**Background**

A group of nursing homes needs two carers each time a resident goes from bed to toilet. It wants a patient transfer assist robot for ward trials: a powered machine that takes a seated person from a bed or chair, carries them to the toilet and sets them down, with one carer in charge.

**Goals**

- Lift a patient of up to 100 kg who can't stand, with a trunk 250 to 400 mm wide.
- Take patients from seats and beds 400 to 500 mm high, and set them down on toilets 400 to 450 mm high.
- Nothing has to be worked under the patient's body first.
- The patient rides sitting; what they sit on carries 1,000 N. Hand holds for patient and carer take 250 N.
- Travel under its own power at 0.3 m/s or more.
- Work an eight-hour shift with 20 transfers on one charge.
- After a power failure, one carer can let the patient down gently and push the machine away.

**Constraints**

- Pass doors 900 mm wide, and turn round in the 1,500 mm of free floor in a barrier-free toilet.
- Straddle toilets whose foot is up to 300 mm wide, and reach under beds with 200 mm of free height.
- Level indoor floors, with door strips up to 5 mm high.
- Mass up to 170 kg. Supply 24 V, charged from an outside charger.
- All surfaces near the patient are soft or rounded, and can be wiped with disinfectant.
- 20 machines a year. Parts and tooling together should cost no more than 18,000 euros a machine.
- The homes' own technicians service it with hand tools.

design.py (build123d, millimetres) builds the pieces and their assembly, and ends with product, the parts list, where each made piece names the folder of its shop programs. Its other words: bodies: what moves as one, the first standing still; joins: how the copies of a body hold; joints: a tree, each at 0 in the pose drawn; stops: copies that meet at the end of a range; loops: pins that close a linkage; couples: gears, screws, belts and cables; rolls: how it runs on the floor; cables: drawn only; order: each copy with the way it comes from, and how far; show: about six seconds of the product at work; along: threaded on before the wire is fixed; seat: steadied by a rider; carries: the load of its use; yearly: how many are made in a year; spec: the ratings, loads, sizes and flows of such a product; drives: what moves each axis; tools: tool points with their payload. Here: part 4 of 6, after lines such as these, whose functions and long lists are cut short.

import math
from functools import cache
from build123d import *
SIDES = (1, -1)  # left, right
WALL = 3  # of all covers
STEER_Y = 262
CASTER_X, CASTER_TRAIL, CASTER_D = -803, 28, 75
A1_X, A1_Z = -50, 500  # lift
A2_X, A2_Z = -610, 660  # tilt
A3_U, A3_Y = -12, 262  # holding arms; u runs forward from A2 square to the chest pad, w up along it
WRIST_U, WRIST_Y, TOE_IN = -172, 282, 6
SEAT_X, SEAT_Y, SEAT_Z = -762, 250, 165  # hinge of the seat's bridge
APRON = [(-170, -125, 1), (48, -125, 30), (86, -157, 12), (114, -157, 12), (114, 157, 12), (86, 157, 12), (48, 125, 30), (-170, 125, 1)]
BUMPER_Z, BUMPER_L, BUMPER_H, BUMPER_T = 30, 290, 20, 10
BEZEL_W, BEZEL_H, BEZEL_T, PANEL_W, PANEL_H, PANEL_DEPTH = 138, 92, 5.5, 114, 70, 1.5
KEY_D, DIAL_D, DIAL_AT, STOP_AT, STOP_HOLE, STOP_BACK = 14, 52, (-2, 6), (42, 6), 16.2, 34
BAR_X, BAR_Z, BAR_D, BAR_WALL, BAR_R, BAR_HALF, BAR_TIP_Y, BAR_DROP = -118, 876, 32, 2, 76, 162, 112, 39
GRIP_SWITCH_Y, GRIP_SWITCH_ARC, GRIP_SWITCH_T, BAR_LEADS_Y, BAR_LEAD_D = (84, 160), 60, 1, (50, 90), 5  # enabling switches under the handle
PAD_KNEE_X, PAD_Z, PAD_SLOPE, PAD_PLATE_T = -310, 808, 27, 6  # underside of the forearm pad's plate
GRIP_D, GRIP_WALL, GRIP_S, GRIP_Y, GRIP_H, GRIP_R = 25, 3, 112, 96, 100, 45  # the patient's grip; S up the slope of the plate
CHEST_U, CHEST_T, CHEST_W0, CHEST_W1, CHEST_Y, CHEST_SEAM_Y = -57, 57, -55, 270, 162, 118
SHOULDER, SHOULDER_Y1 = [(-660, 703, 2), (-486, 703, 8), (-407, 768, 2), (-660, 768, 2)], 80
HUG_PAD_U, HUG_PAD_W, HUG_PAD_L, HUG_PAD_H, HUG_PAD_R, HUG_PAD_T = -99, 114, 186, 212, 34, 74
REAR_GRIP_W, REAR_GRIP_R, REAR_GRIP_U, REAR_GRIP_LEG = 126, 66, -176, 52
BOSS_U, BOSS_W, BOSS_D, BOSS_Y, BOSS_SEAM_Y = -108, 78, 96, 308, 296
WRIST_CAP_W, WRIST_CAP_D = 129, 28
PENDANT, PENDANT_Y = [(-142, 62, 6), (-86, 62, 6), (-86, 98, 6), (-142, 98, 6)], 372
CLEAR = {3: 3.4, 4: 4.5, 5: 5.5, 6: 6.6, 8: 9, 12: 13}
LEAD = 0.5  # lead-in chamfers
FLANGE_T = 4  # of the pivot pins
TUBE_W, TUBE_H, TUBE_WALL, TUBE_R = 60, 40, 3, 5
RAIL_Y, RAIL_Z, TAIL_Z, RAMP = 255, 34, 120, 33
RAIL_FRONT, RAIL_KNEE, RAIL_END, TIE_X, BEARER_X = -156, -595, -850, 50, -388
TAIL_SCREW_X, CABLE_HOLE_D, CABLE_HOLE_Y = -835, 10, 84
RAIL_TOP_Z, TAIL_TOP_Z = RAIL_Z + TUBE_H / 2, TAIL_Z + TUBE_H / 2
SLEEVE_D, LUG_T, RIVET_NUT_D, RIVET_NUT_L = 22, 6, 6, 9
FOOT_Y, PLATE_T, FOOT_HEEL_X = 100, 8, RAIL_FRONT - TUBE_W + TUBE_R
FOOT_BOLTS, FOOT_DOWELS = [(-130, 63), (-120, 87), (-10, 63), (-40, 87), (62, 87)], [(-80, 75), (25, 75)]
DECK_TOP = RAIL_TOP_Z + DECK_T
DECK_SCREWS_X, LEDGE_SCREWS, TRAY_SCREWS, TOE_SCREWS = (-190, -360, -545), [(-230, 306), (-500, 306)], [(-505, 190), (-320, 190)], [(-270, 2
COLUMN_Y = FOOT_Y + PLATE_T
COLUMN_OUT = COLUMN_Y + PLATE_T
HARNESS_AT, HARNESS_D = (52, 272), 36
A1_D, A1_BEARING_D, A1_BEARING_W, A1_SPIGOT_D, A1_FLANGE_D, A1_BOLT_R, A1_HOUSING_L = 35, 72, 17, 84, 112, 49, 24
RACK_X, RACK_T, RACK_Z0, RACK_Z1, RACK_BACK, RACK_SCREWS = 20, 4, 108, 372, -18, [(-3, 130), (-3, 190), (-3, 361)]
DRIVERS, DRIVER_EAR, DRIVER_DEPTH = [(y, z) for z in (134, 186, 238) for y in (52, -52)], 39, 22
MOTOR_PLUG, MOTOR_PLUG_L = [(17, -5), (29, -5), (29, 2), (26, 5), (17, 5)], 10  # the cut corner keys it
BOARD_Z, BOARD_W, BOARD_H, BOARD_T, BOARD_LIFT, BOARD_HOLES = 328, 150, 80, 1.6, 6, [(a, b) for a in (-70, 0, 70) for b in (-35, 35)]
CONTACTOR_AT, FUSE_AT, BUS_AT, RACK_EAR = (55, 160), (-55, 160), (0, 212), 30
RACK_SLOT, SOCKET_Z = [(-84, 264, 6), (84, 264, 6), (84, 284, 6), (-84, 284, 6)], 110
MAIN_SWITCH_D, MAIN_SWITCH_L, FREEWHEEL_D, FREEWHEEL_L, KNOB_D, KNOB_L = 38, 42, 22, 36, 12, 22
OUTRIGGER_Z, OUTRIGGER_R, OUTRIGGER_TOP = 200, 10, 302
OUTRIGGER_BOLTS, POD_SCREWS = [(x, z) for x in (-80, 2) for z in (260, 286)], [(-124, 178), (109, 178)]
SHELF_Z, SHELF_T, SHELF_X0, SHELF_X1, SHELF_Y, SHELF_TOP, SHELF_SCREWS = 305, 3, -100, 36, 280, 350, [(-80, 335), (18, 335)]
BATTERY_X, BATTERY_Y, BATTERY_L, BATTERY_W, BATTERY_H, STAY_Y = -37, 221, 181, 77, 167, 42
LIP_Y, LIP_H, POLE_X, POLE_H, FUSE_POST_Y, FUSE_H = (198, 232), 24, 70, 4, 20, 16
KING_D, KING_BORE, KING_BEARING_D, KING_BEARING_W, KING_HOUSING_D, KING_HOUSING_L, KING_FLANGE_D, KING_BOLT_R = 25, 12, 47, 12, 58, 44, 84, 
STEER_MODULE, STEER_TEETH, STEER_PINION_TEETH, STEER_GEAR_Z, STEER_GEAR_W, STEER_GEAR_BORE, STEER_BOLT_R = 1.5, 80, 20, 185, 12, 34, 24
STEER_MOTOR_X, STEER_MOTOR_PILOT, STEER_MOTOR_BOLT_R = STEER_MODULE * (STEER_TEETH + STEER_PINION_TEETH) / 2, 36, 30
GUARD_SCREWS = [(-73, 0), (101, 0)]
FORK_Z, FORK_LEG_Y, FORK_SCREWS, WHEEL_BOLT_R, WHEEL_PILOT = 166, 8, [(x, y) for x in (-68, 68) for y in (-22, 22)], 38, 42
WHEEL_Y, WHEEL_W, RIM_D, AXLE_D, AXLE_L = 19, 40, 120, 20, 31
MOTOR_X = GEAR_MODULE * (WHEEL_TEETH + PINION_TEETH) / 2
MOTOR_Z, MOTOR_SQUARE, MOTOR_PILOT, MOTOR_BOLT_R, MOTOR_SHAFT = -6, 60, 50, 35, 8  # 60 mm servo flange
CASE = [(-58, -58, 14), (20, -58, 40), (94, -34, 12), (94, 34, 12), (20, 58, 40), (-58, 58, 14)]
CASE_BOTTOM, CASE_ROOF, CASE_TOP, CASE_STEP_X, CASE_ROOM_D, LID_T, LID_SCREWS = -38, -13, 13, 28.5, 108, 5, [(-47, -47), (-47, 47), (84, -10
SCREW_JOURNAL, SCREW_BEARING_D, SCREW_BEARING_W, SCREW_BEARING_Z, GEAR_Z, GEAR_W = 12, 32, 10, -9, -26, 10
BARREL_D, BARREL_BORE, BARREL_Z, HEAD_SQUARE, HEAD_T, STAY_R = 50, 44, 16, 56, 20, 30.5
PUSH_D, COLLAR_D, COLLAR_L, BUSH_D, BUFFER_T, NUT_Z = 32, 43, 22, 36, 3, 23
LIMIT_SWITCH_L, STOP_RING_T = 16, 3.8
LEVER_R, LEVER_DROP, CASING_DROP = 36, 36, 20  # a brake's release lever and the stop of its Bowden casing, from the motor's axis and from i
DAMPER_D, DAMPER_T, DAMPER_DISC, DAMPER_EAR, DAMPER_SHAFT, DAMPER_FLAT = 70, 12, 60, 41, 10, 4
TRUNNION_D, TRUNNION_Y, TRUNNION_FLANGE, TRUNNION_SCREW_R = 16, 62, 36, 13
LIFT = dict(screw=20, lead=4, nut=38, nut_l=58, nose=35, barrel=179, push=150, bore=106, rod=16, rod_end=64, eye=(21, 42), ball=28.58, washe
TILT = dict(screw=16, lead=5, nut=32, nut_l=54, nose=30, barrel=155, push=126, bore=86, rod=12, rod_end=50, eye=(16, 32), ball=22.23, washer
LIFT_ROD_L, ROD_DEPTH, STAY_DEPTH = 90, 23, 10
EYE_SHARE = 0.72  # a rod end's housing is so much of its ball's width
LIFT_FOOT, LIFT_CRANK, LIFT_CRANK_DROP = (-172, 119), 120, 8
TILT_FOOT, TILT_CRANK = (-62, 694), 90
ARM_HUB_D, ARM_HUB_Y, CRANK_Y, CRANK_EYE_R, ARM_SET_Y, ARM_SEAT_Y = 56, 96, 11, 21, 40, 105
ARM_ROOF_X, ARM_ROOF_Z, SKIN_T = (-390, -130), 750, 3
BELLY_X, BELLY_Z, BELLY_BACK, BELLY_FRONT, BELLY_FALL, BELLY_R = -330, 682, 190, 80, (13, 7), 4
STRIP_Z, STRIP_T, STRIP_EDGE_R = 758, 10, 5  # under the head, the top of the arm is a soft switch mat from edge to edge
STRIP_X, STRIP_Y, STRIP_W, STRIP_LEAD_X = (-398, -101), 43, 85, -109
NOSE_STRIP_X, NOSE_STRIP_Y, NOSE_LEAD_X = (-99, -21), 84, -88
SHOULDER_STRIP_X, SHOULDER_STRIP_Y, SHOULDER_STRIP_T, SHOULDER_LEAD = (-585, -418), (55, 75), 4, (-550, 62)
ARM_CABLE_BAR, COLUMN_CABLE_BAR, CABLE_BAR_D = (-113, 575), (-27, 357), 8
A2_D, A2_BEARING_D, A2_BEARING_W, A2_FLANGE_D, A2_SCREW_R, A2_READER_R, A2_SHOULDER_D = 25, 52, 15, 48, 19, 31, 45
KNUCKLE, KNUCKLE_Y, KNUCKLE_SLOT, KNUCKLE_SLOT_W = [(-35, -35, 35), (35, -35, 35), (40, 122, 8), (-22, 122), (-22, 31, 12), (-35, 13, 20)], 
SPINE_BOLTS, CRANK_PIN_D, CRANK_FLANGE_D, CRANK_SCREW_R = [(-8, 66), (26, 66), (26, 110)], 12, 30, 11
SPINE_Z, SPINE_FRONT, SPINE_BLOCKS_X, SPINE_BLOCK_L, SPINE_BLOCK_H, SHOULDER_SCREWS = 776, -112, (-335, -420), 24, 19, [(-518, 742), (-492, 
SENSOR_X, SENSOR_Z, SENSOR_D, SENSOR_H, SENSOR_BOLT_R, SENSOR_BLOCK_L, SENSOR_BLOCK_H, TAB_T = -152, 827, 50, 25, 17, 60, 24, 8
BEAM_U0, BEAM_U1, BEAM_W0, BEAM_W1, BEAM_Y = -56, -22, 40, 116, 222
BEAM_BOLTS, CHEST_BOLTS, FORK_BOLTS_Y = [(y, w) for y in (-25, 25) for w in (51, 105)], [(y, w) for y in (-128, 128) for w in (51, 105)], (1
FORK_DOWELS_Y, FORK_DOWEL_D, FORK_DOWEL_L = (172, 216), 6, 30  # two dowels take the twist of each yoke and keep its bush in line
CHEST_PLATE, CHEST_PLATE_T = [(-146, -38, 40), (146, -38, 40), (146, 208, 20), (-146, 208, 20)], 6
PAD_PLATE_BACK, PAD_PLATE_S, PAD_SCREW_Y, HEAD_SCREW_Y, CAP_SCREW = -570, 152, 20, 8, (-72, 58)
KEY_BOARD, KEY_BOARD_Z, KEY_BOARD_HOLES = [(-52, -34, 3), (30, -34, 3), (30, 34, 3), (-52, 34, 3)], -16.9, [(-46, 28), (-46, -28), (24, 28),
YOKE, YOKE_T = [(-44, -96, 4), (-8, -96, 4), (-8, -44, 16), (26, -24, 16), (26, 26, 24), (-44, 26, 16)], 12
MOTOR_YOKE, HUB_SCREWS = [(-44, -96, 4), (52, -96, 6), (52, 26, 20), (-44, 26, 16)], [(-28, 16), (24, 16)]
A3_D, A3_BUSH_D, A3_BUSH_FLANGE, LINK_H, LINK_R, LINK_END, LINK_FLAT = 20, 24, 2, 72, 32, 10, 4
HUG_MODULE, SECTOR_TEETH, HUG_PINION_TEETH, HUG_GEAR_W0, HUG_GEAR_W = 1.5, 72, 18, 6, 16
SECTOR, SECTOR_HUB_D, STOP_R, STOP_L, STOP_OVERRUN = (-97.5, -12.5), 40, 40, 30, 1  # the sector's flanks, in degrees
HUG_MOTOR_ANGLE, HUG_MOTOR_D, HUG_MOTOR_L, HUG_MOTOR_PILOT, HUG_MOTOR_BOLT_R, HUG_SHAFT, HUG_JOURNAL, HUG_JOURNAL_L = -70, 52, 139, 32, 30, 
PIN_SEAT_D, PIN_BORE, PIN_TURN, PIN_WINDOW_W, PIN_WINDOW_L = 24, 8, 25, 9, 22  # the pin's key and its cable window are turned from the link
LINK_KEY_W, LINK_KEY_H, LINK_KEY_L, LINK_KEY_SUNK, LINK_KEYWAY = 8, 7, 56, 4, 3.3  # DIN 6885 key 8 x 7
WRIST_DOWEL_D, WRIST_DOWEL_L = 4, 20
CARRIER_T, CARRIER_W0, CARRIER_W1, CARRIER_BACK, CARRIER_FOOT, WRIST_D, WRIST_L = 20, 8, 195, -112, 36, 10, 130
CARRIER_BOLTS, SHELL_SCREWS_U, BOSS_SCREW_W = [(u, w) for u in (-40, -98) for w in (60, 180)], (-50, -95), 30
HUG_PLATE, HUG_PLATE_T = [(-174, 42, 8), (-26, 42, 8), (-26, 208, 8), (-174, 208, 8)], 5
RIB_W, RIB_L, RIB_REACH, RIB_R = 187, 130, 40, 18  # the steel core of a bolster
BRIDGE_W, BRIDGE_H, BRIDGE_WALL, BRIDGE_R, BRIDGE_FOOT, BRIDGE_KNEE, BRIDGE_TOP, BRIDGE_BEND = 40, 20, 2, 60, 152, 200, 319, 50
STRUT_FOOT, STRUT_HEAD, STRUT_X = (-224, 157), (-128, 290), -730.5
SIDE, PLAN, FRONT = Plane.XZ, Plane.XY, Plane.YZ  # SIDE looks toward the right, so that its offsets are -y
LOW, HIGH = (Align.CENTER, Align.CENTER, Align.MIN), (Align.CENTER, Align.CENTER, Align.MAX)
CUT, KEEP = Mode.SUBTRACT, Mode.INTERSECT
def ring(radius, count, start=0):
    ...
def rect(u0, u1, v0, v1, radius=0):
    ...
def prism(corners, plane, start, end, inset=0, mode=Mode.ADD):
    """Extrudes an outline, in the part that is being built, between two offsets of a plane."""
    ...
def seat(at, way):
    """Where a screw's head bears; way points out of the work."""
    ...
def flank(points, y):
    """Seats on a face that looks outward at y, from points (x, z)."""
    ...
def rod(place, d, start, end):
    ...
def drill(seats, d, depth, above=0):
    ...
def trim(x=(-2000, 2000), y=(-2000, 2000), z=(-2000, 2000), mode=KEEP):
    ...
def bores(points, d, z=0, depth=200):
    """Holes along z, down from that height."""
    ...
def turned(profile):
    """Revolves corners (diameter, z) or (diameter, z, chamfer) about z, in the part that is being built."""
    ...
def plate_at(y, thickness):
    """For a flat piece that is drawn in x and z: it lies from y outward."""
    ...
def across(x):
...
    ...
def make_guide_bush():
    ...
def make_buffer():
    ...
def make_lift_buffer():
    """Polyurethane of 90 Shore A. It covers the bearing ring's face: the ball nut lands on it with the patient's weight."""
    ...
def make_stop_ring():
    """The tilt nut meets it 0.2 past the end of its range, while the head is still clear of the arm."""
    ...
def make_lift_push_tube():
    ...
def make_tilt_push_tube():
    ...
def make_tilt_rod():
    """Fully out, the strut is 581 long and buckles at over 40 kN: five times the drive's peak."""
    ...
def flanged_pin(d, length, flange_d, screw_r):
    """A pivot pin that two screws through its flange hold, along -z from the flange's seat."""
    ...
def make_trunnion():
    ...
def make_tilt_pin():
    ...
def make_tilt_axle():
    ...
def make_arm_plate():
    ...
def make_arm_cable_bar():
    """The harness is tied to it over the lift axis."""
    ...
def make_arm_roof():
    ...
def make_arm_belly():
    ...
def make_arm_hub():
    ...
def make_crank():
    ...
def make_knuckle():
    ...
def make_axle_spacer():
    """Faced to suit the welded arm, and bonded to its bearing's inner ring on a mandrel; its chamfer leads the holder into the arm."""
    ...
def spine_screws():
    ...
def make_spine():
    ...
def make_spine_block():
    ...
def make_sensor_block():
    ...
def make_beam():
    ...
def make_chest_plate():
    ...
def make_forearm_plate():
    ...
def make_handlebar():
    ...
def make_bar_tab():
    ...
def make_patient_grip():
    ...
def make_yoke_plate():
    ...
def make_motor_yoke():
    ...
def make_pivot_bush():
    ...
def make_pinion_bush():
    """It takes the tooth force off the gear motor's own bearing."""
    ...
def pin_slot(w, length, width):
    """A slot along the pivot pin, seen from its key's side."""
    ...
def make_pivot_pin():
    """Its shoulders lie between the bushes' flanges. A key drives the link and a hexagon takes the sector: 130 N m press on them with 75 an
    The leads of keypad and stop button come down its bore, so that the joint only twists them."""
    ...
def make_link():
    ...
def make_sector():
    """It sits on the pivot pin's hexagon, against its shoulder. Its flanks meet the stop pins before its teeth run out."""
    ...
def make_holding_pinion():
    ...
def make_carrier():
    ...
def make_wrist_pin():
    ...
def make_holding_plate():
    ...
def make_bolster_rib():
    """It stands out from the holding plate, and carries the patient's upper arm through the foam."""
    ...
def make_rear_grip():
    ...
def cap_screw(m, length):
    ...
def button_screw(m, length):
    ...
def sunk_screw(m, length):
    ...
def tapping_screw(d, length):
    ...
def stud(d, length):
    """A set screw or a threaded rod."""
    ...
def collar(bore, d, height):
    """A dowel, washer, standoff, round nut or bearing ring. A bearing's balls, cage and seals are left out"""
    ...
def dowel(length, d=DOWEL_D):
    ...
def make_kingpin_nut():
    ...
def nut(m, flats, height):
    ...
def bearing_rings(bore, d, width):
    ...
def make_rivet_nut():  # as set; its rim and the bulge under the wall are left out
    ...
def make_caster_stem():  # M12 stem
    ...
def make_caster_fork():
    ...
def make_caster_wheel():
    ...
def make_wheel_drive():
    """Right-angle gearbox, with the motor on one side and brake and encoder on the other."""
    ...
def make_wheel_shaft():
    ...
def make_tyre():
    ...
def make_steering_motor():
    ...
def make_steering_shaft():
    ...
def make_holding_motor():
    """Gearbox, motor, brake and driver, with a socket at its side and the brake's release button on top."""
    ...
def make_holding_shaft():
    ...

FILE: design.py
def servo_case(length):
    with BuildPart() as case:
        turned([(0, -2.8), (MOTOR_PILOT - 0.03, -2.8), (MOTOR_PILOT - 0.03, 0), (58, 0), (58, length - 48), (55, length - 48), (55, length - 20), (50, length - 20),
                (50, length, 3), (0, length)])
        prism(rect(-MOTOR_SQUARE / 2, MOTOR_SQUARE / 2, -MOTOR_SQUARE / 2, MOTOR_SQUARE / 2, 5), PLAN, 0, 8)
        for drop in (LEVER_DROP, CASING_DROP):  # the brake's release lever, and the stop for its Bowden casing
            prism(rect(-5, 5, 20, LEVER_R + 5, 3), PLAN, length - drop - 4, length - drop)
        bores([(0, 0)], MOTOR_SHAFT + 0.1, 3)
        drill([Pos(0, 0, length - 52)], 30, length - 55)
        bores(ring(MOTOR_BOLT_R, 4, 45), CLEAR[5], 8)
    return case.part


def servo_rotor(length):
    with BuildPart() as rotor:
        turned([(0, -29), (MOTOR_SHAFT, -29, LEAD), (MOTOR_SHAFT, 3.1), (29, 3.1), (29, length - 52.1), (0, length - 52.1)])
        prism(rect(0, MOTOR_SHAFT / 2 + 0.8, -1, 1), PLAN, -27, -11)
    return rotor.part


def screw_top(size):
    return NUT_Z + size["stroke"] + size["nut_l"] + 17


def ball_screw(size):
    shoulder = SCREW_BEARING_Z + 2 * SCREW_BEARING_W
    with BuildPart() as screw:
        turned([(0, LID_Z - DAMPER_T), (DAMPER_SHAFT, LID_Z - DAMPER_T, LEAD), (DAMPER_SHAFT, GEAR_Z - 8), (SCREW_JOURNAL, GEAR_Z - 8, 0.8),
                (SCREW_JOURNAL, shoulder), (16, shoulder), (16, shoulder + 4), (size["screw"] - 0.01, shoulder + 4),
                (size["screw"] - 0.01, screw_top(size), 1), (0, screw_top(size))])
        prism(rect(SCREW_JOURNAL / 2 - 1.8, 10, -1.5, 1.5), PLAN, GEAR_Z + 2, GEAR_Z + 14, mode=CUT)
        trim(x=(DAMPER_FLAT, 10), z=(-100, LID_Z + 2), mode=CUT)
    return screw.part


def ball_nut(size):
    with BuildPart() as part:
        turned([(size["screw"] + 0.1, -size["nut_l"]), (size["nut"], -size["nut_l"], LEAD), (size["nut"], 0), (size["nose"], 0), (size["nose"], 12, 1), (size["screw"] + 0.1, 12)])
    return part.part


def make_damper():
    """A disc in silicone oil, behind a roller clutch: it drags only when the load falls."""
    with BuildPart() as damper:
        turned([(20.1, 0), (DAMPER_D, 0), (DAMPER_D, DAMPER_T, 2), (20.1, DAMPER_T)])
        prism(rect(-DAMPER_EAR - 6, DAMPER_EAR + 6, -8, 8, 6), PLAN, 0, 2)
        bores([(0, 0)], 20.1, DAMPER_T)
        bores([(0, 0)], DAMPER_DISC + 0.4, 7.1, 2.2)
        bores(ring(DAMPER_EAR, 2), CLEAR[4], 2)
    return damper.part


def make_damper_hub():
    with BuildPart() as hub:
        turned([(DAMPER_SHAFT + 0.05, 0.5), (20, 0.5), (20, 5), (DAMPER_DISC, 5), (DAMPER_DISC, 7), (20, 7), (20, DAMPER_T), (DAMPER_SHAFT + 0.05, DAMPER_T)])
        prism(rect(DAMPER_FLAT + 0.05, 7, -4, 4), PLAN, 0.5, DAMPER_T)
    return hub.part


def make_lift_pin():
    return flanged_pin(TRUNNION_D - 0.02, 2 * (CRANK_Y + PLATE_T) + 1, TRUNNION_FLANGE, TRUNNION_SCREW_R)


def make_gear_key():
    with BuildPart() as key:
        prism(rect(SCREW_JOURNAL / 2 - 1.8, SCREW_JOURNAL / 2 + 1.2, -1.5, 1.5), PLAN, 0, 12)
    return key.part


def make_link_key():
    with BuildPart() as key:
        extrude(FRONT.offset(PIN_SEAT_D / 2 - LINK_KEY_SUNK) * pin_slot(BOSS_W, LINK_KEY_L, LINK_KEY_W), amount=LINK_KEY_H, dir=(1, 0, 0))
    return key.part


def rod_end(size):
    d, reach = size["rod"], size["rod_end"]
    width, head = size["eye"]
    with BuildPart() as end:
        turned([(0, -0.4 * head), (0.7 * width, -0.4 * head), (0.7 * width, -head / 2 - 3), (d + 6, -reach + 1.9 * d), (d + 6, -reach), (d, -reach), (d, -reach + 1.75 * d),
                (0, -reach + 1.75 * d)])
        with Locations(SIDE):
            Cylinder(head / 2, EYE_SHARE * width)
            Sphere(size["ball"] / 2)
            with Locations(*(Pos(0, 0, k * width) for k in (-1, 1))):
                Cylinder(size["ball"] / 2, width, mode=CUT)
            Cylinder(d / 2, width, mode=CUT)
    return end.part


def make_lift_encoder():
    with BuildPart() as encoder:
        turned([(0, 0), (42, 0), (42, 4), (22, 4), (22, 10, 1), (0, 10)])
        bores(ring(16, 2), CLEAR[3], 4)
    return encoder.part


def make_tilt_reader():
    with BuildPart() as reader:
        Box(12, 22, TRUNNION_Y - KNUCKLE_Y - 3.6, align=HIGH)
        bores([(0, -7), (0, 7)], 3, 0, 8)
    return reader.part


def make_force_sensor():
    with BuildPart() as sensor:
        turned([(0, 0), (SENSOR_D, 0, LEAD), (SENSOR_D, 10), (SENSOR_D - 6, 10), (SENSOR_D - 6, SENSOR_H - 10), (SENSOR_D, SENSOR_H - 10), (SENSOR_D, SENSOR_H, LEAD), (0, SENSOR_H)])
        for z in (8.5, SENSOR_H):
            bores(ring(SENSOR_BOLT_R, 4, 45), 5, z, 8.5)
    return sensor.part


def electric_box(width, height, depth, ear, terminals):
    """A case on a base with two screw ears, with a terminal strip on its face."""
    with BuildPart() as box:
        prism(rect(-ear - 5, ear + 5, -height / 2, height / 2, 3), PLAN, 0, 3)
        prism(rect(-width / 2, width / 2, -height / 2, height / 2, 2), PLAN, 0, depth)
        prism(rect(-terminals / 2, terminals / 2, -7, 7, 1), PLAN, depth, depth + 8)
        bores([(-ear, 0), (ear, 0)], CLEAR[4], 3)
    return box.part


def make_servo_driver():
    with BuildPart() as driver:
        add(electric_box(66, 46, DRIVER_DEPTH, DRIVER_EAR, 64))
        prism(MOTOR_PLUG, PLAN, DRIVER_DEPTH + 2, DRIVER_DEPTH + 8, -0.1, CUT)
    return driver.part


def make_motor_plug():
    with BuildPart() as plug:
        prism(MOTOR_PLUG, PLAN, DRIVER_DEPTH + 2, DRIVER_DEPTH + 2 + MOTOR_PLUG_L)
    return plug.part


def make_battery():
    with BuildPart() as battery:
        prism(rect(-BATTERY_L / 2, BATTERY_L / 2, -BATTERY_W / 2, BATTERY_W / 2, 4), PLAN, 0, BATTERY_H)
        fillet(battery.edges().group_by(Axis.Z)[0], 3)
        add([rod(Pos(k * POLE_X, 0, BATTERY_H), 14, 0, POLE_H) for k in (-1, 1)])
    return battery.part


def make_stop_button():
    with BuildPart() as button:
        turned([(0, -STOP_BACK), (16, -STOP_BACK), (16, -PANEL_DEPTH), (21, -PANEL_DEPTH), (21, 3), (15, 3), (15, 5), (27, 5, LEAD), (27, 14, 3), (0, 15)])
    return button.part


def make_charger_socket():
    with BuildPart() as socket:
        turned([(0, -28), (22, -28), (22, 0), (28, 0), (28, 2, LEAD), (17, 2), (17, -12), (0, -12)])
    return socket.part

def make_main_switch():
    with BuildPart() as switch:
        turned([(0, -MAIN_SWITCH_L), (MAIN_SWITCH_D, -MAIN_SWITCH_L, 1), (MAIN_SWITCH_D, 0), (48, 0), (48, 3, 1), (0, 3)])
        prism(rect(-20, 20, -5, 5, 3), PLAN, 3, 13)
    return switch.part


def make_freewheel_switch():
    with BuildPart() as switch:
        turned([(0, -FREEWHEEL_L), (FREEWHEEL_D, -FREEWHEEL_L, 1), (FREEWHEEL_D, 0), (30, 0), (30, 3, 1), (0, 3)])
        prism(rect(-13, 13, -4, 4, 3), PLAN, 3, 13)
    return switch.part


def make_pull_knob():
    with BuildPart() as knob:
        turned([(0, -KNOB_L), (KNOB_D, -KNOB_L, 1), (KNOB_D, 0), (18, 0), (18, 2), (8, 2), (8, 7), (26, 7, 1), (26, 13, 2), (0, 13)])
    return knob.part


def switch_mat(x, half):
    with BuildPart() as mat:
        prism(rect(*x, -half, half, STRIP_EDGE_R + 1), PLAN, 0, STRIP_T)
        fillet(mat.edges().group_by(Axis.Z)[-1], STRIP_EDGE_R)
    return mat.part


def make_grip_switch():
    """As it lies round the underside of the handlebar."""
    length = GRIP_SWITCH_Y[1] - GRIP_SWITCH_Y[0]
    with BuildPart() as switch:
        add(Solid.make_cylinder(BAR_D / 2 + GRIP_SWITCH_T, length, SIDE.offset(-length / 2).rotated((0, 90 + GRIP_SWITCH_ARC / 2, 0)), GRIP_SWITCH_ARC))
        drill(flank([(0, 0)], length), BAR_D, 2 * length)
    return switch.part


def make_shoulder_strip():
    """As it lies along the lower edge of a shoulder cover."""
    half = (SHOULDER_STRIP_Y[1] - SHOULDER_STRIP_Y[0]) / 2
    with BuildPart() as strip:
        prism(SHOULDER, SIDE, -half, half, -SHOULDER_STRIP_T)
        prism(SHOULDER, SIDE, -half, half, mode=CUT)
        trim(x=SHOULDER_STRIP_X, z=(0, SHOULDER[2][1] - 2))
    return strip.part


def make_bumper():
    with BuildPart() as bumper:
        prism([(0, -BUMPER_H / 2), (BUMPER_T, -BUMPER_H / 2, 7), (BUMPER_T, BUMPER_H / 2, 7), (0, BUMPER_H / 2)], SIDE, -BUMPER_L / 2, BUMPER_L / 2)
    return bumper.part


def make_battery_fuse():
    with BuildPart() as fuse:
        prism(rect(-11, 11, -FUSE_POST_Y - 9, FUSE_POST_Y + 9, 4), PLAN, 0, FUSE_H)
    return fuse.part


def make_slot_edging():
    with BuildPart() as edging:
        prism(RACK_SLOT, FRONT, RACK_X, RACK_X + RACK_T + 1, 0.05)
        prism(RACK_SLOT, FRONT, RACK_X - 1.5, RACK_X, -3)
        prism(RACK_SLOT, FRONT, 0, 2 * RACK_X, 1.5, CUT)
    return edging.part


def make_side_keypad():
    with BuildPart() as keypad:
        prism(rect(-21, 21, -24, 24, 3), PLAN, 0, 1)
        add([rod(Pos(u, v), 9, 0, 2) for u, v in [*around((0, 10), 8, 4), (-15, 1), (15, 1)]])
        for u in (-13, 0, 13):
            prism(rect(u - 4.5, u + 4.5, -21, -7, 4), PLAN, 0, 2)
    return keypad.part


def tube_plug(d, wall):
    shank = round(1.03 * (d - 2 * wall), 1)
    with BuildPart() as plug:
        turned([(0, -12), (shank, -12, 1), (shank, 0), (d, 0), (d, 3, 1.5), (0, 3)])
    return plug.part


def make_grommet():
    with BuildPart() as grommet:
        turned([(HARNESS_D - 4, -2 * PLATE_T), (HARNESS_D + 1, -2 * PLATE_T, 1), (HARNESS_D + 1, 0), (HARNESS_D + 8, 0), (HARNESS_D + 8, 3, 1), (HARNESS_D - 4, 3, 1)])
    return grommet.part


def strut_eye(z):
    with Locations(Pos(0, 0, z) * Rot(90, 0, 0)):
        Cylinder(7, 8)
        Cylinder(4.05, 8, mode=CUT)


def make_strut_rod():
    with BuildPart() as part:
        add(rod(Pos(), 6, 5, STRUT_L - 24))
        strut_eye(0)
    return part.part


def make_strut_tube():
    with BuildPart() as tube:
        turned([(6.1, 50), (15, 50, 1), (15, STRUT_L - 16, 1), (7, STRUT_L - 16), (7, STRUT_L - 5), (0, STRUT_L - 5), (0, STRUT_L - 21), (6.1, STRUT_L - 21)])
        strut_eye(STRUT_L)
    return tube.part


if __name__ == "__main__":
    rail, ramp, tail, sleeve, foot_plate, lift_lug, hinge_lug, cradle = make_rail(), make_ramp(), make_tail(), make_caster_sleeve(), make_foot_plate(), make_lift_lug(), make_hinge_lug(), make_cradle()
    column_plate, lift_housing, trunnion, arm_plate, crank, spine, spine_block = make_column_plate(), make_lift_housing(), make_trunnion(), make_arm_plate(), make_crank(), make_spine(), make_spine_block()
    cover_screw, ear_screw, switch_nut = button_screw(4, 10), tapping_screw(3.5, 13), nut(5, 8, 2.5)
    king_inner, king_outer = bearing_rings(KING_D, KING_BEARING_D, KING_BEARING_W)
    lift_inner, lift_outer = bearing_rings(A1_D, A1_BEARING_D, A1_BEARING_W)
    tilt_inner, tilt_outer = bearing_rings(A2_D, A2_BEARING_D, A2_BEARING_W)
    screw_inner, screw_outer = bearing_rings(SCREW_JOURNAL, SCREW_BEARING_D, SCREW_BEARING_W)

    def at_each(places, piece):
        return [place * piece for place in places]

    def on_each(places, points, z):
        return [place * Pos(u, v, z) for place in places for u, v in points]

    def flange_screws(places, radius):
        return on_each(places, ring(radius, 2), FLANGE_T)

    def outward(x, y, z, turn=0):
        return Pos(x, y, z) * Rot(-math.copysign(90, y), 0, turn)

    lift_at, tilt_at = CYLINDERS
    sized = list(zip(CYLINDERS, (LIFT, TILT)))
    shoulders = [place * Pos(0, 0, size["nut_z"] + size["nut_l"]) for place, size in sized]
    heads = [place * Pos(0, 0, BARREL_Z + size["barrel"]) for place, size in sized]
    limits = [place * seat((0, 0, z), (0, 1, 0)) for place, size in sized for z in switch_heights(size)]
    eye_faces = [[place * s for s in both([(0, size["length"])], EYE_SHARE * size["eye"][0] / 2)] for place, size in sized]
    motors = [place * Pos(MOTOR_X, 0, MOTOR_Z) for place in CYLINDERS]
    pinions = [place * Pos(MOTOR_X, 0, GEAR_Z - 1) for place in CYLINDERS]
    steering_shafts = [place * Rot(0, 0, 180 / STEER_PINION_TEETH) for place in STEER_MOTORS]
    steering_pinions = [place * Pos(0, 0, STEER_GEAR_Z - OUTRIGGER_Z - PLATE_T) for place in steering_shafts]
    king_bearings = [place * Pos(0, 0, OUTRIGGER_Z + z) for place in MODULES for z in (0, KING_HOUSING_L - KING_BEARING_W)]
    screw_bearings = [place * Pos(0, 0, SCREW_BEARING_Z + k * SCREW_BEARING_W) for place in CYLINDERS for k in (0, 1)]
    guards = [Pos(0, side * STEER_Y, OUTRIGGER_Z) for side in SIDES]
    axles = [place * AXLE for place in MODULES]
    lift_housings = [outward(A1_X, side * COLUMN_Y, A1_Z) for side in SIDES]
    tilt_bearings = [outward(A2_X, side * (KNUCKLE_Y - A2_BEARING_W), A2_Z) for side in SIDES]
    trunnions = [outward(x, side * y, z, 90) for (x, z), y in ((LIFT_FOOT, TRUNNION_Y + PLATE_T), (TILT_FOOT, ARM_OUT)) for side in SIDES]
    lift_pin, tilt_pin = outward(LIFT_PIN[0], CRANK_Y + PLATE_T, LIFT_PIN[1], LIFT_CRANK_DROP * -1), outward(TILT_PIN[0], SPINE_OUT, TILT_PIN[1])
    tilt_axle, reader = outward(A2_X, -ARM_OUT, A2_Z, 90), outward(A2_X + A2_READER_R, TRUNNION_Y, A2_Z)
    seat_pin = Pos(SEAT_LUGS_X[0], -SEAT_Y, SEAT_Z) * Rot(0, -90, 90)
    strut_eyes = [across(SEAT_LUGS_X[1] + LUG_T) * Pos(*STRUT_FOOT), across(SEAT_X + BRIDGE_W / 2 + LUG_T) * Pos(*STRUT_HEAD)]
    batteries = [Pos(BATTERY_X, side * BATTERY_Y, SHELF_Z + SHELF_T) * Rot(0, 0, 180 * (side < 0)) for side in SIDES]
    stays = [(0, -STAY_Y), (0, STAY_Y)]
    rack_front, rack_back = across(RACK_X + RACK_T), across(RACK_X) * Rot(0, 180, 0)
    drivers = [rack_front * Pos(y, z) * Rot(0, 0, 180 * (y < 0)) for y, z in DRIVERS]
    switchgear = [rack_back * Pos(-y, z) for y, z in (CONTACTOR_AT, FUSE_AT, BUS_AT)]
    controller = across(RACK_X + RACK_T + BOARD_LIFT) * Pos(0, BOARD_Z)
    socket = seat((APRON[3][0], 0, SOCKET_Z), (1, 0, 0))
    sensor = Pos(SENSOR_X, 0, SENSOR_Z)
    wrists = [wrist_at(side) for side in SIDES]
    carriers = [wrist_at(side) * plate_at(-CARRIER_T / 2, 0) * Pos(0, 0, -CARRIER_T) for side in SIDES]
    rear_grips = [wrist_at(side) * Pos(REAR_GRIP_U, side * (GRIP_D - CARRIER_T) / 2, REAR_GRIP_W) * Rot(90, 0, 0) for side in SIDES]
    holding_shafts = [s for side in SIDES for s in on_hub(side, [HUG_MOTOR_AT], BEAM_W0)]
    holding_pinions = [s for side in SIDES for s in on_hub(side, [HUG_MOTOR_AT], HUG_GEAR_W0)]
    dampers = [place * Pos(0, 0, LID_Z) * OVER for place in CYLINDERS]
    sector_ends = [place * Pos(0, 0, HUG_GEAR_W0) * OVER for place in PIVOTS]
    pad_backs = [wrist_at(side) * Pos(HUG_PAD_U, -side * (CARRIER_T / 2 + HUG_PLATE_T), 0) * Rot(0, 0, 180 * (side < 0)) for side in SIDES]
    rear_stops = [HOLDER * place for place in REAR_STOPS]

    assembly = Compound(children=[
        *at_each([Pos(RAIL_KNEE, side * RAIL_Y, RAIL_Z) for side in SIDES], rail),  # Rail
        *at_each([Pos(TAIL_X, side * RAIL_Y, TAIL_Z) * Rot(0, RAMP, 0) for side in SIDES], ramp),  # Ramp
        *at_each([Pos(RAIL_END, side * RAIL_Y, TAIL_Z) for side in SIDES], tail),  # Tail
        *at_each([Pos(x, TUBE_W / 2 - RAIL_Y, RAIL_Z) * Rot(0, 0, 90) for x in (RAIL_FRONT - TUBE_W / 2, BEARER_X)], make_cross_tube()),  # Cross tube
        Pos(TIE_X, -FOOT_Y, RAIL_Z) * Rot(0, 0, 90) * make_front_tie(),  # Front tie-1
        *at_each([place * Pos(0, 0, TAIL_Z - TUBE_H / 2) for place in CASTERS], sleeve),  # Caster sleeve
        *at_each([plate_at(side * FOOT_Y, PLATE_T) for side in SIDES], foot_plate),  # Foot plate
        *at_each([plate_at(side * TRUNNION_Y, PLATE_T) for side in SIDES], lift_lug),  # Lift lug
        *at_each([across(x) for x in SEAT_LUGS_X], hinge_lug),  # Hinge lug
        Pos(0, 0, TAIL_TOP_Z) * make_saddle_plate(),  # Saddle plate-1
        *at_each([Pos(x, y, TAIL_TOP_Z + PLATE_T) for x, y in SADDLE_PINS], make_saddle_pin()),  # Saddle pin
        *at_each([Pos(*at) for at in SEAT_SWITCHES], stud(5, LIMIT_SWITCH_L)),  # Seat switch
        *at_each([Pos(x, y, TAIL_TOP_Z) for x, y, _ in SEAT_SWITCHES], switch_nut),  # Seat switch nut
        *at_each([across(x) for x in SEAT_LUGS_X], cradle),  # Cradle
        *at_each(pairs([(x, RAIL_Y) for x in DECK_SCREWS_X], RAIL_TOP_Z) + pairs([(TAIL_SCREW_X, RAIL_Y)], TAIL_TOP_Z), make_rivet_nut()),  # Rivet nut
        Pos(0, 0, RAIL_TOP_Z) * make_deck(),  # Deck-1
        *at_each(pairs([(x, RAIL_Y) for x in DECK_SCREWS_X], DECK_TOP), sunk_screw(4, 12)),  # Deck screw

        *at_each(CASTERS, make_caster_stem()),  # Caster stem
        *at_each(CASTERS, make_caster_fork()),  # Caster fork
        *at_each([place * Pos(-CASTER_TRAIL, 0, CASTER_D / 2) * Rot(90, 0, 0) for place in CASTERS], make_caster_wheel()),  # Caster wheel
        *at_each(CASTERS, make_caster_cover()),  # Caster cover
        *at_each([place * s for place in CASTERS for s in CASTER_SEATS], button_screw(4, 8)),  # Caster cover screw

        *at_each([plate_at(side * COLUMN_Y, PLATE_T) for side in SIDES], column_plate),  # Column plate
        *at_each([s * Pos(0, 0, -PLATE_T) for s in both(FOOT_DOWELS, COLUMN_Y)], collar(0, 8, 16)),  # Column dowel
        *at_each(both(FOOT_BOLTS, COLUMN_OUT), button_screw(8, 16)),  # Column screw
        make_left_outrigger(),  # Left outrigger-1
        make_right_outrigger(),  # Right outrigger-1
        *at_each(both(OUTRIGGER_BOLTS, COLUMN_OUT + PLATE_T), cap_screw(8, 16)),  # Outrigger screw
        *at_each(both([HARNESS_AT], COLUMN_OUT + PLATE_T), make_grommet()),  # Harness grommet

        *at_each([place * Pos(0, 0, OUTRIGGER_Z) for place in MODULES], make_steering_housing()),  # Steering housing
        *at_each(on_each(MODULES, ring(KING_BOLT_R, 4, 45), OUTRIGGER_Z + 2 * PLATE_T), cap_screw(5, 16)),  # Steering housing screw
        *at_each(king_bearings, king_outer),  # Kingpin bearing outer
        *at_each(king_bearings, king_inner),  # Kingpin bearing inner
        *at_each([place * Pos(0, 0, FORK_Z) for place in MODULES], make_kingpin()),  # Kingpin
        *at_each([place * Pos(0, 0, OUTRIGGER_Z + KING_HOUSING_L) for place in MODULES], make_kingpin_nut()),  # Kingpin nut
        *at_each([place * Pos(0, 0, OUTRIGGER_Z + KING_BEARING_W) for place in MODULES], make_kingpin_spacer()),  # Kingpin spacer
        *at_each(guards, make_gear_guard()),  # Gear guard
        *at_each([s * OVER for s in on_each(guards, GUARD_SCREWS, -WALL)], cover_screw),  # Gear guard screw
        *at_each([place * Pos(0, 0, STEER_GEAR_Z) for place in MODULES], make_steering_gear()),  # Steering gear
        *at_each(on_each(MODULES, ring(STEER_BOLT_R, 4), STEER_GEAR_Z + STEER_GEAR_W - 6.5), cap_screw(6, 35)),  # Steering gear screw
        *at_each(STEER_MOTORS, make_steering_motor()),  # Steering motor
        *at_each(steering_shafts, make_steering_shaft()),  # Steering motor shaft
        *at_each(steering_pinions, make_steering_pinion()),  # Steering pinion
        *at_each([place * seat((-10, 0, STEER_GEAR_W + 4.5), (-1, 0, 0)) for place in steering_pinions], stud(4, 5)),  # Steering set screw
        *at_each(on_each(STEER_MOTORS, ring(STEER_MOTOR_BOLT_R, 4, 45), 6), cap_screw(4, 12)),  # Steering motor screw
        *at_each([place * Pos(0, 0, FORK_Z - PLATE_T) for place in MODULES], make_fork_top()),  # Fork top
        *at_each([place * plate_at(FORK_LEG_Y, PLATE_T) for place in MODULES], make_fork_leg()),  # Fork leg
        *at_each(axles, make_wheel_drive()),  # Wheel drive
        *at_each(axles, make_wheel_shaft()),  # Wheel drive shaft
        *at_each(on_each(axles, ring(WHEEL_BOLT_R, 4, 45), FORK_LEG_Y + PLATE_T), sunk_screw(8, 20)),  # Wheel drive screw
        *at_each([place * Pos(0, 0, WHEEL_Y) for place in axles], make_wheel_hub()),  # Wheel hub
        *at_each([place * Pos(0, 0, WHEEL_Y) for place in axles], make_tyre()),  # Tyre
        *at_each([place * Pos(0, 0, WHEEL_Y + AXLE_L) for place in axles], collar(8.4, 28, 2)),  # Wheel washer
        *at_each([place * Pos(0, 0, WHEEL_Y + AXLE_L + 2) for place in axles], button_screw(8, 16)),  # Wheel screw
        *at_each([place * Rot(0, 0, turn) for place in MODULES for turn in (0, 180)], make_wheel_cover()),  # Wheel cover
        *at_each([place * s for place in MODULES for s in WHEEL_COVER_SEATS], cover_screw),  # Wheel cover screw

        *at_each(CYLINDERS, make_gear_case()),  # Gear case
        *at_each([place * Pos(0, 0, LID_Z) for place in CYLINDERS], make_gear_lid()),  # Gear lid
        *at_each([s * OVER for s in on_each(CYLINDERS, LID_SCREWS, LID_Z)], button_screw(4, 12)),  # Gear lid screw
        dampers[0] * make_damper(),  # Lift damper-1
        dampers[0] * make_damper_hub(),  # Lift damper hub-1
        dampers[1] * make_damper(),  # Tilt damper-1
        dampers[1] * make_damper_hub(),  # Tilt damper hub-1
        *at_each(on_each(dampers, ring(DAMPER_EAR, 2), 2), button_screw(4, 8)),  # Damper screw
        *at_each([place * s for place in CYLINDERS for s in both([(0, 0)], CASE[-1][1])], make_trunnion_bush()),  # Trunnion bush
        *at_each(screw_bearings, screw_outer),  # Screw bearing outer
        *at_each(screw_bearings, screw_inner),  # Screw bearing inner
        *at_each(CYLINDERS, make_bearing_ring()),  # Bearing ring
        lift_at * ball_screw(LIFT),  # Lift ball screw-1
        tilt_at * ball_screw(TILT),  # Tilt ball screw-1
        shoulders[0] * ball_nut(LIFT),  # Lift ball nut-1
        shoulders[1] * ball_nut(TILT),  # Tilt ball nut-1
        *at_each([place * Pos(0, 0, GEAR_Z + 2) for place in CYLINDERS], make_gear_key()),  # Gear key
        *at_each([place * Pos(0, 0, GEAR_Z) for place in CYLINDERS], make_screw_gear()),  # Screw gear
        *at_each([place * Pos(0, 0, GEAR_Z - 6) for place in CYLINDERS], nut(12, 18, 6)),  # Gear nut
        motors[0] * servo_case(LIFT["motor"]),  # Lift motor-1
        motors[0] * servo_rotor(LIFT["motor"]),  # Lift rotor-1
        motors[1] * Rot(0, 0, 180) * servo_case(TILT["motor"]),  # Tilt motor-1
        motors[1] * servo_rotor(TILT["motor"]),  # Tilt rotor-1
        *at_each(pinions, make_motor_pinion()),  # Motor pinion
        *at_each([place * seat((-MOTOR_SHAFT / 2 - 3, 0, -4), (-1, 0, 0)) for place in pinions], stud(3, 3)),  # Pinion set screw
        *at_each(on_each(motors, ring(MOTOR_BOLT_R, 4, 45), 8), cap_screw(5, 16)),  # Motor screw
        shoulders[0] * make_lift_push_tube(),  # Lift push tube-1
        shoulders[1] * make_tilt_push_tube(),  # Tilt push tube-1
        lift_at * Pos(0, 0, BARREL_Z) * make_lift_barrel(),  # Lift barrel-1
        tilt_at * Pos(0, 0, BARREL_Z) * make_tilt_barrel(),  # Tilt barrel-1
        *at_each([s * Pos(0, 0, BARREL_BORE / 2 + LIMIT_SWITCH_L) for s in limits], stud(5, LIMIT_SWITCH_L)),  # Limit switch
        *at_each([s * Pos(0, 0, BARREL_D / 2) for s in limits], switch_nut),  # Limit switch nut
        *at_each(heads, make_cylinder_head()),  # Cylinder head
        *at_each(heads, make_guide_bush()),  # Guide bush
        *at_each([place * Pos(0, 0, COLLAR_L) for place in shoulders], make_buffer()),  # Buffer
        lift_at * Pos(0, 0, BARREL_Z + 3) * make_lift_buffer(),  # Lift buffer-1
        tilt_at * Pos(0, 0, BARREL_Z + 3) * make_stop_ring(),  # Stop ring-1
        *at_each(on_each([lift_at], ring(STAY_R, 4, 45), CASE_TOP - STAY_DEPTH + LIFT["stay"]), stud(5, LIFT["stay"])),  # Lift tie rod
        *at_each(on_each([tilt_at], ring(STAY_R, 4, 45), CASE_TOP - STAY_DEPTH + TILT["stay"]), stud(5, TILT["stay"])),  # Tilt tie rod
        *at_each(on_each(heads, ring(STAY_R, 4, 45), HEAD_T), nut(5, 8, 4.7)),  # Tie rod nut
        shoulders[0] * Pos(0, 0, LIFT["push"] - ROD_DEPTH + LIFT_ROD_L) * stud(LIFT["rod"], LIFT_ROD_L),  # Lift rod-1
        shoulders[1] * Pos(0, 0, TILT["push"] - ROD_DEPTH) * make_tilt_rod(),  # Tilt rod-1
        *at_each([shoulders[0] * Pos(0, 0, LIFT["push"]), lift_at * Pos(0, 0, LIFT["length"] - LIFT["rod_end"] - 8)], nut(16, 24, 8)),  # Lift rod nut
        *at_each([shoulders[1] * Pos(0, 0, TILT["push"]), tilt_at * Pos(0, 0, TILT["length"] - TILT["rod_end"] - 6)], nut(12, 18, 6)),  # Tilt rod nut
        lift_at * Pos(0, 0, LIFT["length"]) * rod_end(LIFT),  # Lift rod end-1
        tilt_at * Pos(0, 0, TILT["length"]) * rod_end(TILT),  # Tilt rod end-1
        *at_each(eye_faces[0], collar(*LIFT["washer"], 3)),  # Lift eye washer
        *at_each(eye_faces[1], collar(*TILT["washer"], 3)),  # Tilt eye washer
        *at_each(trunnions, trunnion),  # Trunnion
        *at_each(flange_screws(trunnions, TRUNNION_SCREW_R), cap_screw(4, 10)),  # Trunnion screw
        lift_pin * make_lift_pin(),  # Lift pin-1
        *at_each(flange_screws([lift_pin], TRUNNION_SCREW_R), cap_screw(4, 12)),  # Lift pin screw

        *at_each(lift_housings, lift_housing),  # Lift housing
        *at_each(on_each(lift_housings, ring(A1_BOLT_R, 4, 45), 2 * PLATE_T), cap_screw(6, 16)),  # Lift housing screw
        *at_each(lift_housings, lift_outer),  # Lift bearing outer
        *at_each(lift_housings, lift_inner),  # Lift bearing inner
        Pos(A1_X, 0, A1_Z) * Rot(-90, 0, 0) * make_lift_shaft(),  # Lift shaft-1
        lift_housings[0] * Pos(0, 0, A1_BEARING_W - 3) * collar(0, 6, A1_HOUSING_L - A1_BEARING_W + 2),  # Encoder magnet-1
        lift_housings[0] * Pos(0, 0, A1_HOUSING_L) * make_lift_encoder(),  # Lift encoder-1
        *at_each(on_each(lift_housings[:1], ring(16, 2), A1_HOUSING_L + 4), cap_screw(3, 8)),  # Lift encoder screw

        Pos(A1_X, 0, A1_Z) * Rot(90, 0, 0) * make_arm_hub(),  # Arm hub-1
        *at_each([seat((A1_X, k * ARM_SET_Y, A1_Z - A1_D / 2 - 10), (0, 0, -1)) for k in (-1, 1)], stud(8, 10)),  # Hub set screw
        *at_each([Pos(A1_X, 0, A1_Z) * plate_at(side * CRANK_Y, PLATE_T) * Rot(0, 0, LIFT_CRANK_DROP) for side in SIDES], crank),  # Crank
        *at_each([plate_at(side * TRUNNION_Y, LUG_T) for side in SIDES], arm_plate),  # Arm plate
        Pos(0, 0, ARM_ROOF_Z) * make_arm_roof(),  # Arm roof-1
        Pos(BELLY_X, 0, BELLY_Z) * make_arm_belly(),  # Arm belly-1
        outward(ARM_CABLE_BAR[0], 0, ARM_CABLE_BAR[1]) * make_arm_cable_bar(),  # Arm cable bar-1
        make_left_arm_cover(),  # Left arm cover-1
        make_right_arm_cover(),  # Right arm cover-1
        *at_each(pairs([(0, STRIP_Y)], STRIP_Z), switch_mat(STRIP_X, STRIP_W / 2)),  # Pinch strip
        Pos(0, 0, STRIP_Z) * switch_mat(NOSE_STRIP_X, NOSE_STRIP_Y),  # Nose strip-1
        TILT_KNOB * make_pull_knob(),  # Tilt release knob-1
        make_elbow_cover(),  # Elbow cover-1
        make_left_tip_cover(),  # Left tip cover-1
        make_right_tip_cover(),  # Right tip cover-1
        *at_each(ARM_SEATS, cover_screw),  # Arm cover screw
        *at_each(ELBOW_SEATS, cover_screw),  # Elbow cover screw
        *at_each(TIP_SEATS, cover_screw),  # Tip cover screw
        tilt_axle * make_tilt_axle(),  # Tilt axle-1
        *at_each(flange_screws([tilt_axle], A2_SCREW_R), cap_screw(4, 10)),  # Tilt axle screw
        *at_each([outward(A2_X, side * KNUCKLE_Y, A2_Z) for side in SIDES], make_axle_spacer()),  # Axle spacer
        *at_each(tilt_bearings, tilt_inner),  # Tilt bearing inner
        *at_each(tilt_bearings, tilt_outer),  # Tilt bearing outer
        reader * make_tilt_reader(),  # Tilt reader-1
        *at_each(on_each([reader], [(0, -7), (0, 7)], LUG_T), cap_screw(3, 12)),  # Tilt reader screw

        HOLDER * make_knuckle(),  # Knuckle-1
        outward(A2_X, KNUCKLE_Y, A2_Z) * collar(56, 68, 3),  # Encoder ring-1
        tilt_pin * make_tilt_pin(),  # Tilt pin-1
        *at_each(flange_screws([tilt_pin], CRANK_SCREW_R), cap_screw(4, 10)),  # Tilt pin screw
        *at_each([plate_at(side * KNUCKLE_Y, PLATE_T) for side in SIDES], spine),  # Spine
        *at_each(both([leaning(u, w) for u, w in SPINE_BOLTS], SPINE_OUT), button_screw(6, 20)),  # Spine screw
        *at_each([Pos(x, 0, PAD_Z) for x in SPINE_BLOCKS_X], spine_block),  # Spine block
        sensor * make_sensor_block(),  # Sensor block-1
        *at_each(both(spine_screws(), SPINE_OUT), button_screw(6, 16)),  # Block screw
        sensor * make_force_sensor(),  # Force sensor-1
        *at_each([s * OVER for s in on_each([sensor], ring(SENSOR_BOLT_R, 4, 45), -SENSOR_BLOCK_H)], cap_screw(5, 30)),  # Force sensor screw
        sensor * Pos(0, 0, SENSOR_H) * make_bar_tab(),  # Bar tab-1
        *at_each(on_each([sensor], ring(SENSOR_BOLT_R, 4, 45), SENSOR_H + TAB_T), cap_screw(5, 16)),  # Bar tab screw
        HANDLEBAR * make_handlebar(),  # Handlebar-1
        *at_each([HANDLEBAR * seat((-2 * BAR_R, side * BAR_TIP_Y, 0), (0, -side, 0)) for side in SIDES], tube_plug(BAR_D, BAR_WALL)),  # Bar plug
        *at_each([Pos(BAR_X, side * sum(GRIP_SWITCH_Y) / 2, BAR_Z) for side in SIDES], make_grip_switch()),  # Grip switch
        HOLDER * make_beam(),  # Beam-1
        *at_each([HOLDER * seat((BEAM_U0 + 6.5, y, w), (-1, 0, 0)) for y, w in BEAM_BOLTS], cap_screw(6, 40)),  # Beam screw
        HOLDER * across(BEAM_U0 - CHEST_PLATE_T) * make_chest_plate(),  # Chest plate-1
        *at_each([HOLDER * seat((BEAM_U1, y, w), (1, 0, 0)) for y, w in CHEST_BOLTS], cap_screw(6, 40)),  # Chest plate screw
        HOLDER * across(CHEST_U) * Rot(0, 180, 0) * make_chest_pad(),  # Chest pad-1
        make_forearm_plate(),  # Forearm plate-1
        *at_each([s for x in SPINE_BLOCKS_X for s in pairs([(x, PAD_SCREW_Y)], PAD_Z - SPINE_BLOCK_H, -1)], cap_screw(5, 25)),  # Forearm plate screw

        make_forearm_pad(),  # Forearm pad-1
        SLOPE * Pos(GRIP_S, 0, 0) * make_patient_grip(),  # Patient grip-1
        *at_each([SLOPE * s for s in pairs([(GRIP_S, GRIP_Y)], 0, -1)], sunk_screw(5, 16)),  # Patient grip screw
        make_head_cover(),  # Head cover-1
        make_head_tail(),  # Head tail-1
        *at_each(HEAD_SEATS, cover_screw),  # Head cover screw
        make_head_cap(),  # Head cap-1
        *at_each(CAP_SEATS, ear_screw),  # Head cap screw
        KEYPAD * make_bezel(),  # Bezel-1
        KEYPAD * make_keymat(),  # Keymat-1
        KEYPAD * Pos(0, 0, KEY_BOARD_Z) * make_keypad_board(),  # Keypad board-1
        *at_each([s * OVER for s in on_each([KEYPAD], KEY_BOARD_HOLES, KEY_BOARD_Z)], tapping_screw(2.9, 9.5)),  # Keypad board screw
        KEYPAD * Pos(*STOP_AT) * make_stop_button(),  # Stop button-1
        KEYPAD * Pos(*STOP_AT, -BEZEL_T - WALL - 4) * collar(16, 20, 4),  # Stop button nut-1
        make_left_shoulder_cover(),  # Left shoulder cover-1
        make_right_shoulder_cover(),  # Right shoulder cover-1
        *at_each(SHOULDER_SEATS, cover_screw),  # Shoulder cover screw
        *at_each([Pos(0, side * sum(SHOULDER_STRIP_Y) / 2, 0) for side in SIDES], make_shoulder_strip()),  # Shoulder strip

        *at_each([hub_at(side, BEAM_W1, YOKE_T) for side in SIDES], make_yoke_plate()),  # Yoke plate
        *at_each([hub_at(side, BEAM_W0 - YOKE_T, YOKE_T) for side in SIDES], make_motor_yoke()),  # Motor yoke
        *at_each([s for side in SIDES for s in on_hub(side, YOKE_BOLTS, BEAM_W0 - YOKE_T, -1) + on_hub(side, YOKE_BOLTS, YOKE_TOP)], button_screw(8, 30)),  # Yoke screw
        *at_each([s for side in SIDES for s in on_hub(side, YOKE_DOWELS, BEAM_W0 - YOKE_T) + on_hub(side, YOKE_DOWELS, YOKE_TOP, -1)], dowel(FORK_DOWEL_L, d=FORK_DOWEL_D + 0.01)),  # Yoke dowel
        *at_each([s for side in SIDES for s in on_hub(side, [(0, 0)], BEAM_W0, -1) + on_hub(side, [(0, 0)], BEAM_W1)], make_pivot_bush()),  # Pivot bush
        *at_each([hub_at(side, LINK_W0, LINK_H) for side in SIDES], make_link()),  # Link
        *at_each(PIVOTS, make_pivot_pin()),  # Pivot pin
        *at_each(PIVOTS, make_link_key()),  # Link key
        *at_each([hub_at(side, HUG_GEAR_W0, HUG_GEAR_W) for side in SIDES], make_sector()),  # Sector
        *at_each(sector_ends, collar(6.4, 25, 2)),  # Sector washer
        *at_each([place * Pos(0, 0, 2) for place in sector_ends], button_screw(6, 12)),  # Sector screw
        *at_each([s for side in SIDES for s in on_hub(side, STOP_PINS, BEAM_W0 - STOP_L)], dowel(STOP_L)),  # Stop pin
        *at_each([s for side in SIDES for s in on_hub(side, [HUG_MOTOR_AT], BEAM_W0 - YOKE_T)], make_pinion_bush()),  # Pinion bush
        *at_each([place * Rot(0, 0, turn) for place, turn in zip(holding_shafts, (0, 180))], make_holding_motor()),  # Holding motor
        *at_each(holding_shafts, make_holding_shaft()),  # Holding motor shaft
        *at_each(on_each(holding_shafts, ring(HUG_MOTOR_BOLT_R, 4, 45), 6), cap_screw(4, 16)),  # Holding motor screw
        *at_each(holding_pinions, make_holding_pinion()),  # Holding pinion
        *at_each([place * OVER for place in holding_pinions], collar(5.3, 20, 1.5)),  # Pinion washer
        *at_each([place * OVER * Pos(0, 0, 1.5) for place in holding_pinions], button_screw(5, 12)),  # Pinion screw
        HOLDER * make_left_hub_cover(),  # Left hub cover-1
        HOLDER * make_right_hub_cover(),  # Right hub cover-1
        *at_each([s for side in SIDES for s in on_hub(side, HUB_SCREWS, BEAM_W0 - YOKE_T - WALL, -1)], cover_screw),  # Hub cover screw
        HOLDER * make_left_link_cover(),  # Left link cover-1
        HOLDER * make_right_link_cover(),  # Right link cover-1
        *at_each([HOLDER * s for s in both(BOSS_POINTS, A3_Y + LINK_R + WALL)], cover_screw),  # Link cover screw
        *at_each([HOLDER * Pos(PENDANT_U, side * (BOSS_Y + PENDANT_Y) / 2, PENDANT[2][1]) * Rot(0, 0, 180 * (side < 0)) for side in SIDES], make_side_keypad()),  # Side keypad
        *at_each([place * Pos(0, 0, PANEL_DEPTH) for place in rear_stops], make_stop_button()),  # Rear stop button
        *at_each([place * Pos(0, 0, -WALL - 4) for place in rear_stops], collar(16, 20, 4)),  # Rear stop nut
        *at_each(carriers, make_carrier()),  # Carrier
        *at_each([place * s for place, s in zip(wrists, both([(0, WRIST_CAP_W)], CARRIER_T / 2))], make_wrist_cap()),  # Wrist cap
        *at_each([HOLDER * Pos(WRIST_U, side * WRIST_Y, 0) for side in SIDES], make_wrist_pin()),  # Wrist pin
        *at_each([HOLDER * s for s in both([(WRIST_U, BOSS_W)], WRIST_Y - 11)], dowel(WRIST_DOWEL_L, d=WRIST_DOWEL_D + 0.01)),  # Wrist dowel
        *at_each([wrist_at(side) * plate_at(-side * CARRIER_T / 2, HUG_PLATE_T) for side in SIDES], make_holding_plate()),  # Holding plate
        *at_each([wrist_at(side) * s for side in SIDES for s in flank(CARRIER_BOLTS, side * CARRIER_T / 2)], cap_screw(5, 25)),  # Carrier screw
        *at_each(rear_grips, make_rear_grip()),  # Rear grip
        *at_each([place * seat((REAR_GRIP_LEG, k * REAR_GRIP_R, 0), (1, 0, 0)) for place in rear_grips for k in (-1, 1)], tube_plug(GRIP_D - 1, GRIP_WALL - 0.5)),  # Grip plug
        *at_each([place * Pos(0, 0, RIB_W) * Rot(0, 0, 180) for place in pad_backs], make_bolster_rib()),  # Bolster rib
        *at_each([place * Pos(0, 0, HUG_PAD_W) * Rot(90, 0, 0) for place in pad_backs], make_holding_pad()),  # Holding pad
        wrists[0] * make_left_shell(),  # Left shell-1
        wrists[1] * make_right_shell(),  # Right shell-1
        *at_each([place * s for place in wrists for s in SHELL_SEATS], cover_screw),  # Shell screw

        make_rack(),  # Rack-1
        make_slot_edging(),  # Slot edging-1
        *at_each(both(RACK_SCREWS, COLUMN_OUT), button_screw(4, 12)),  # Rack screw
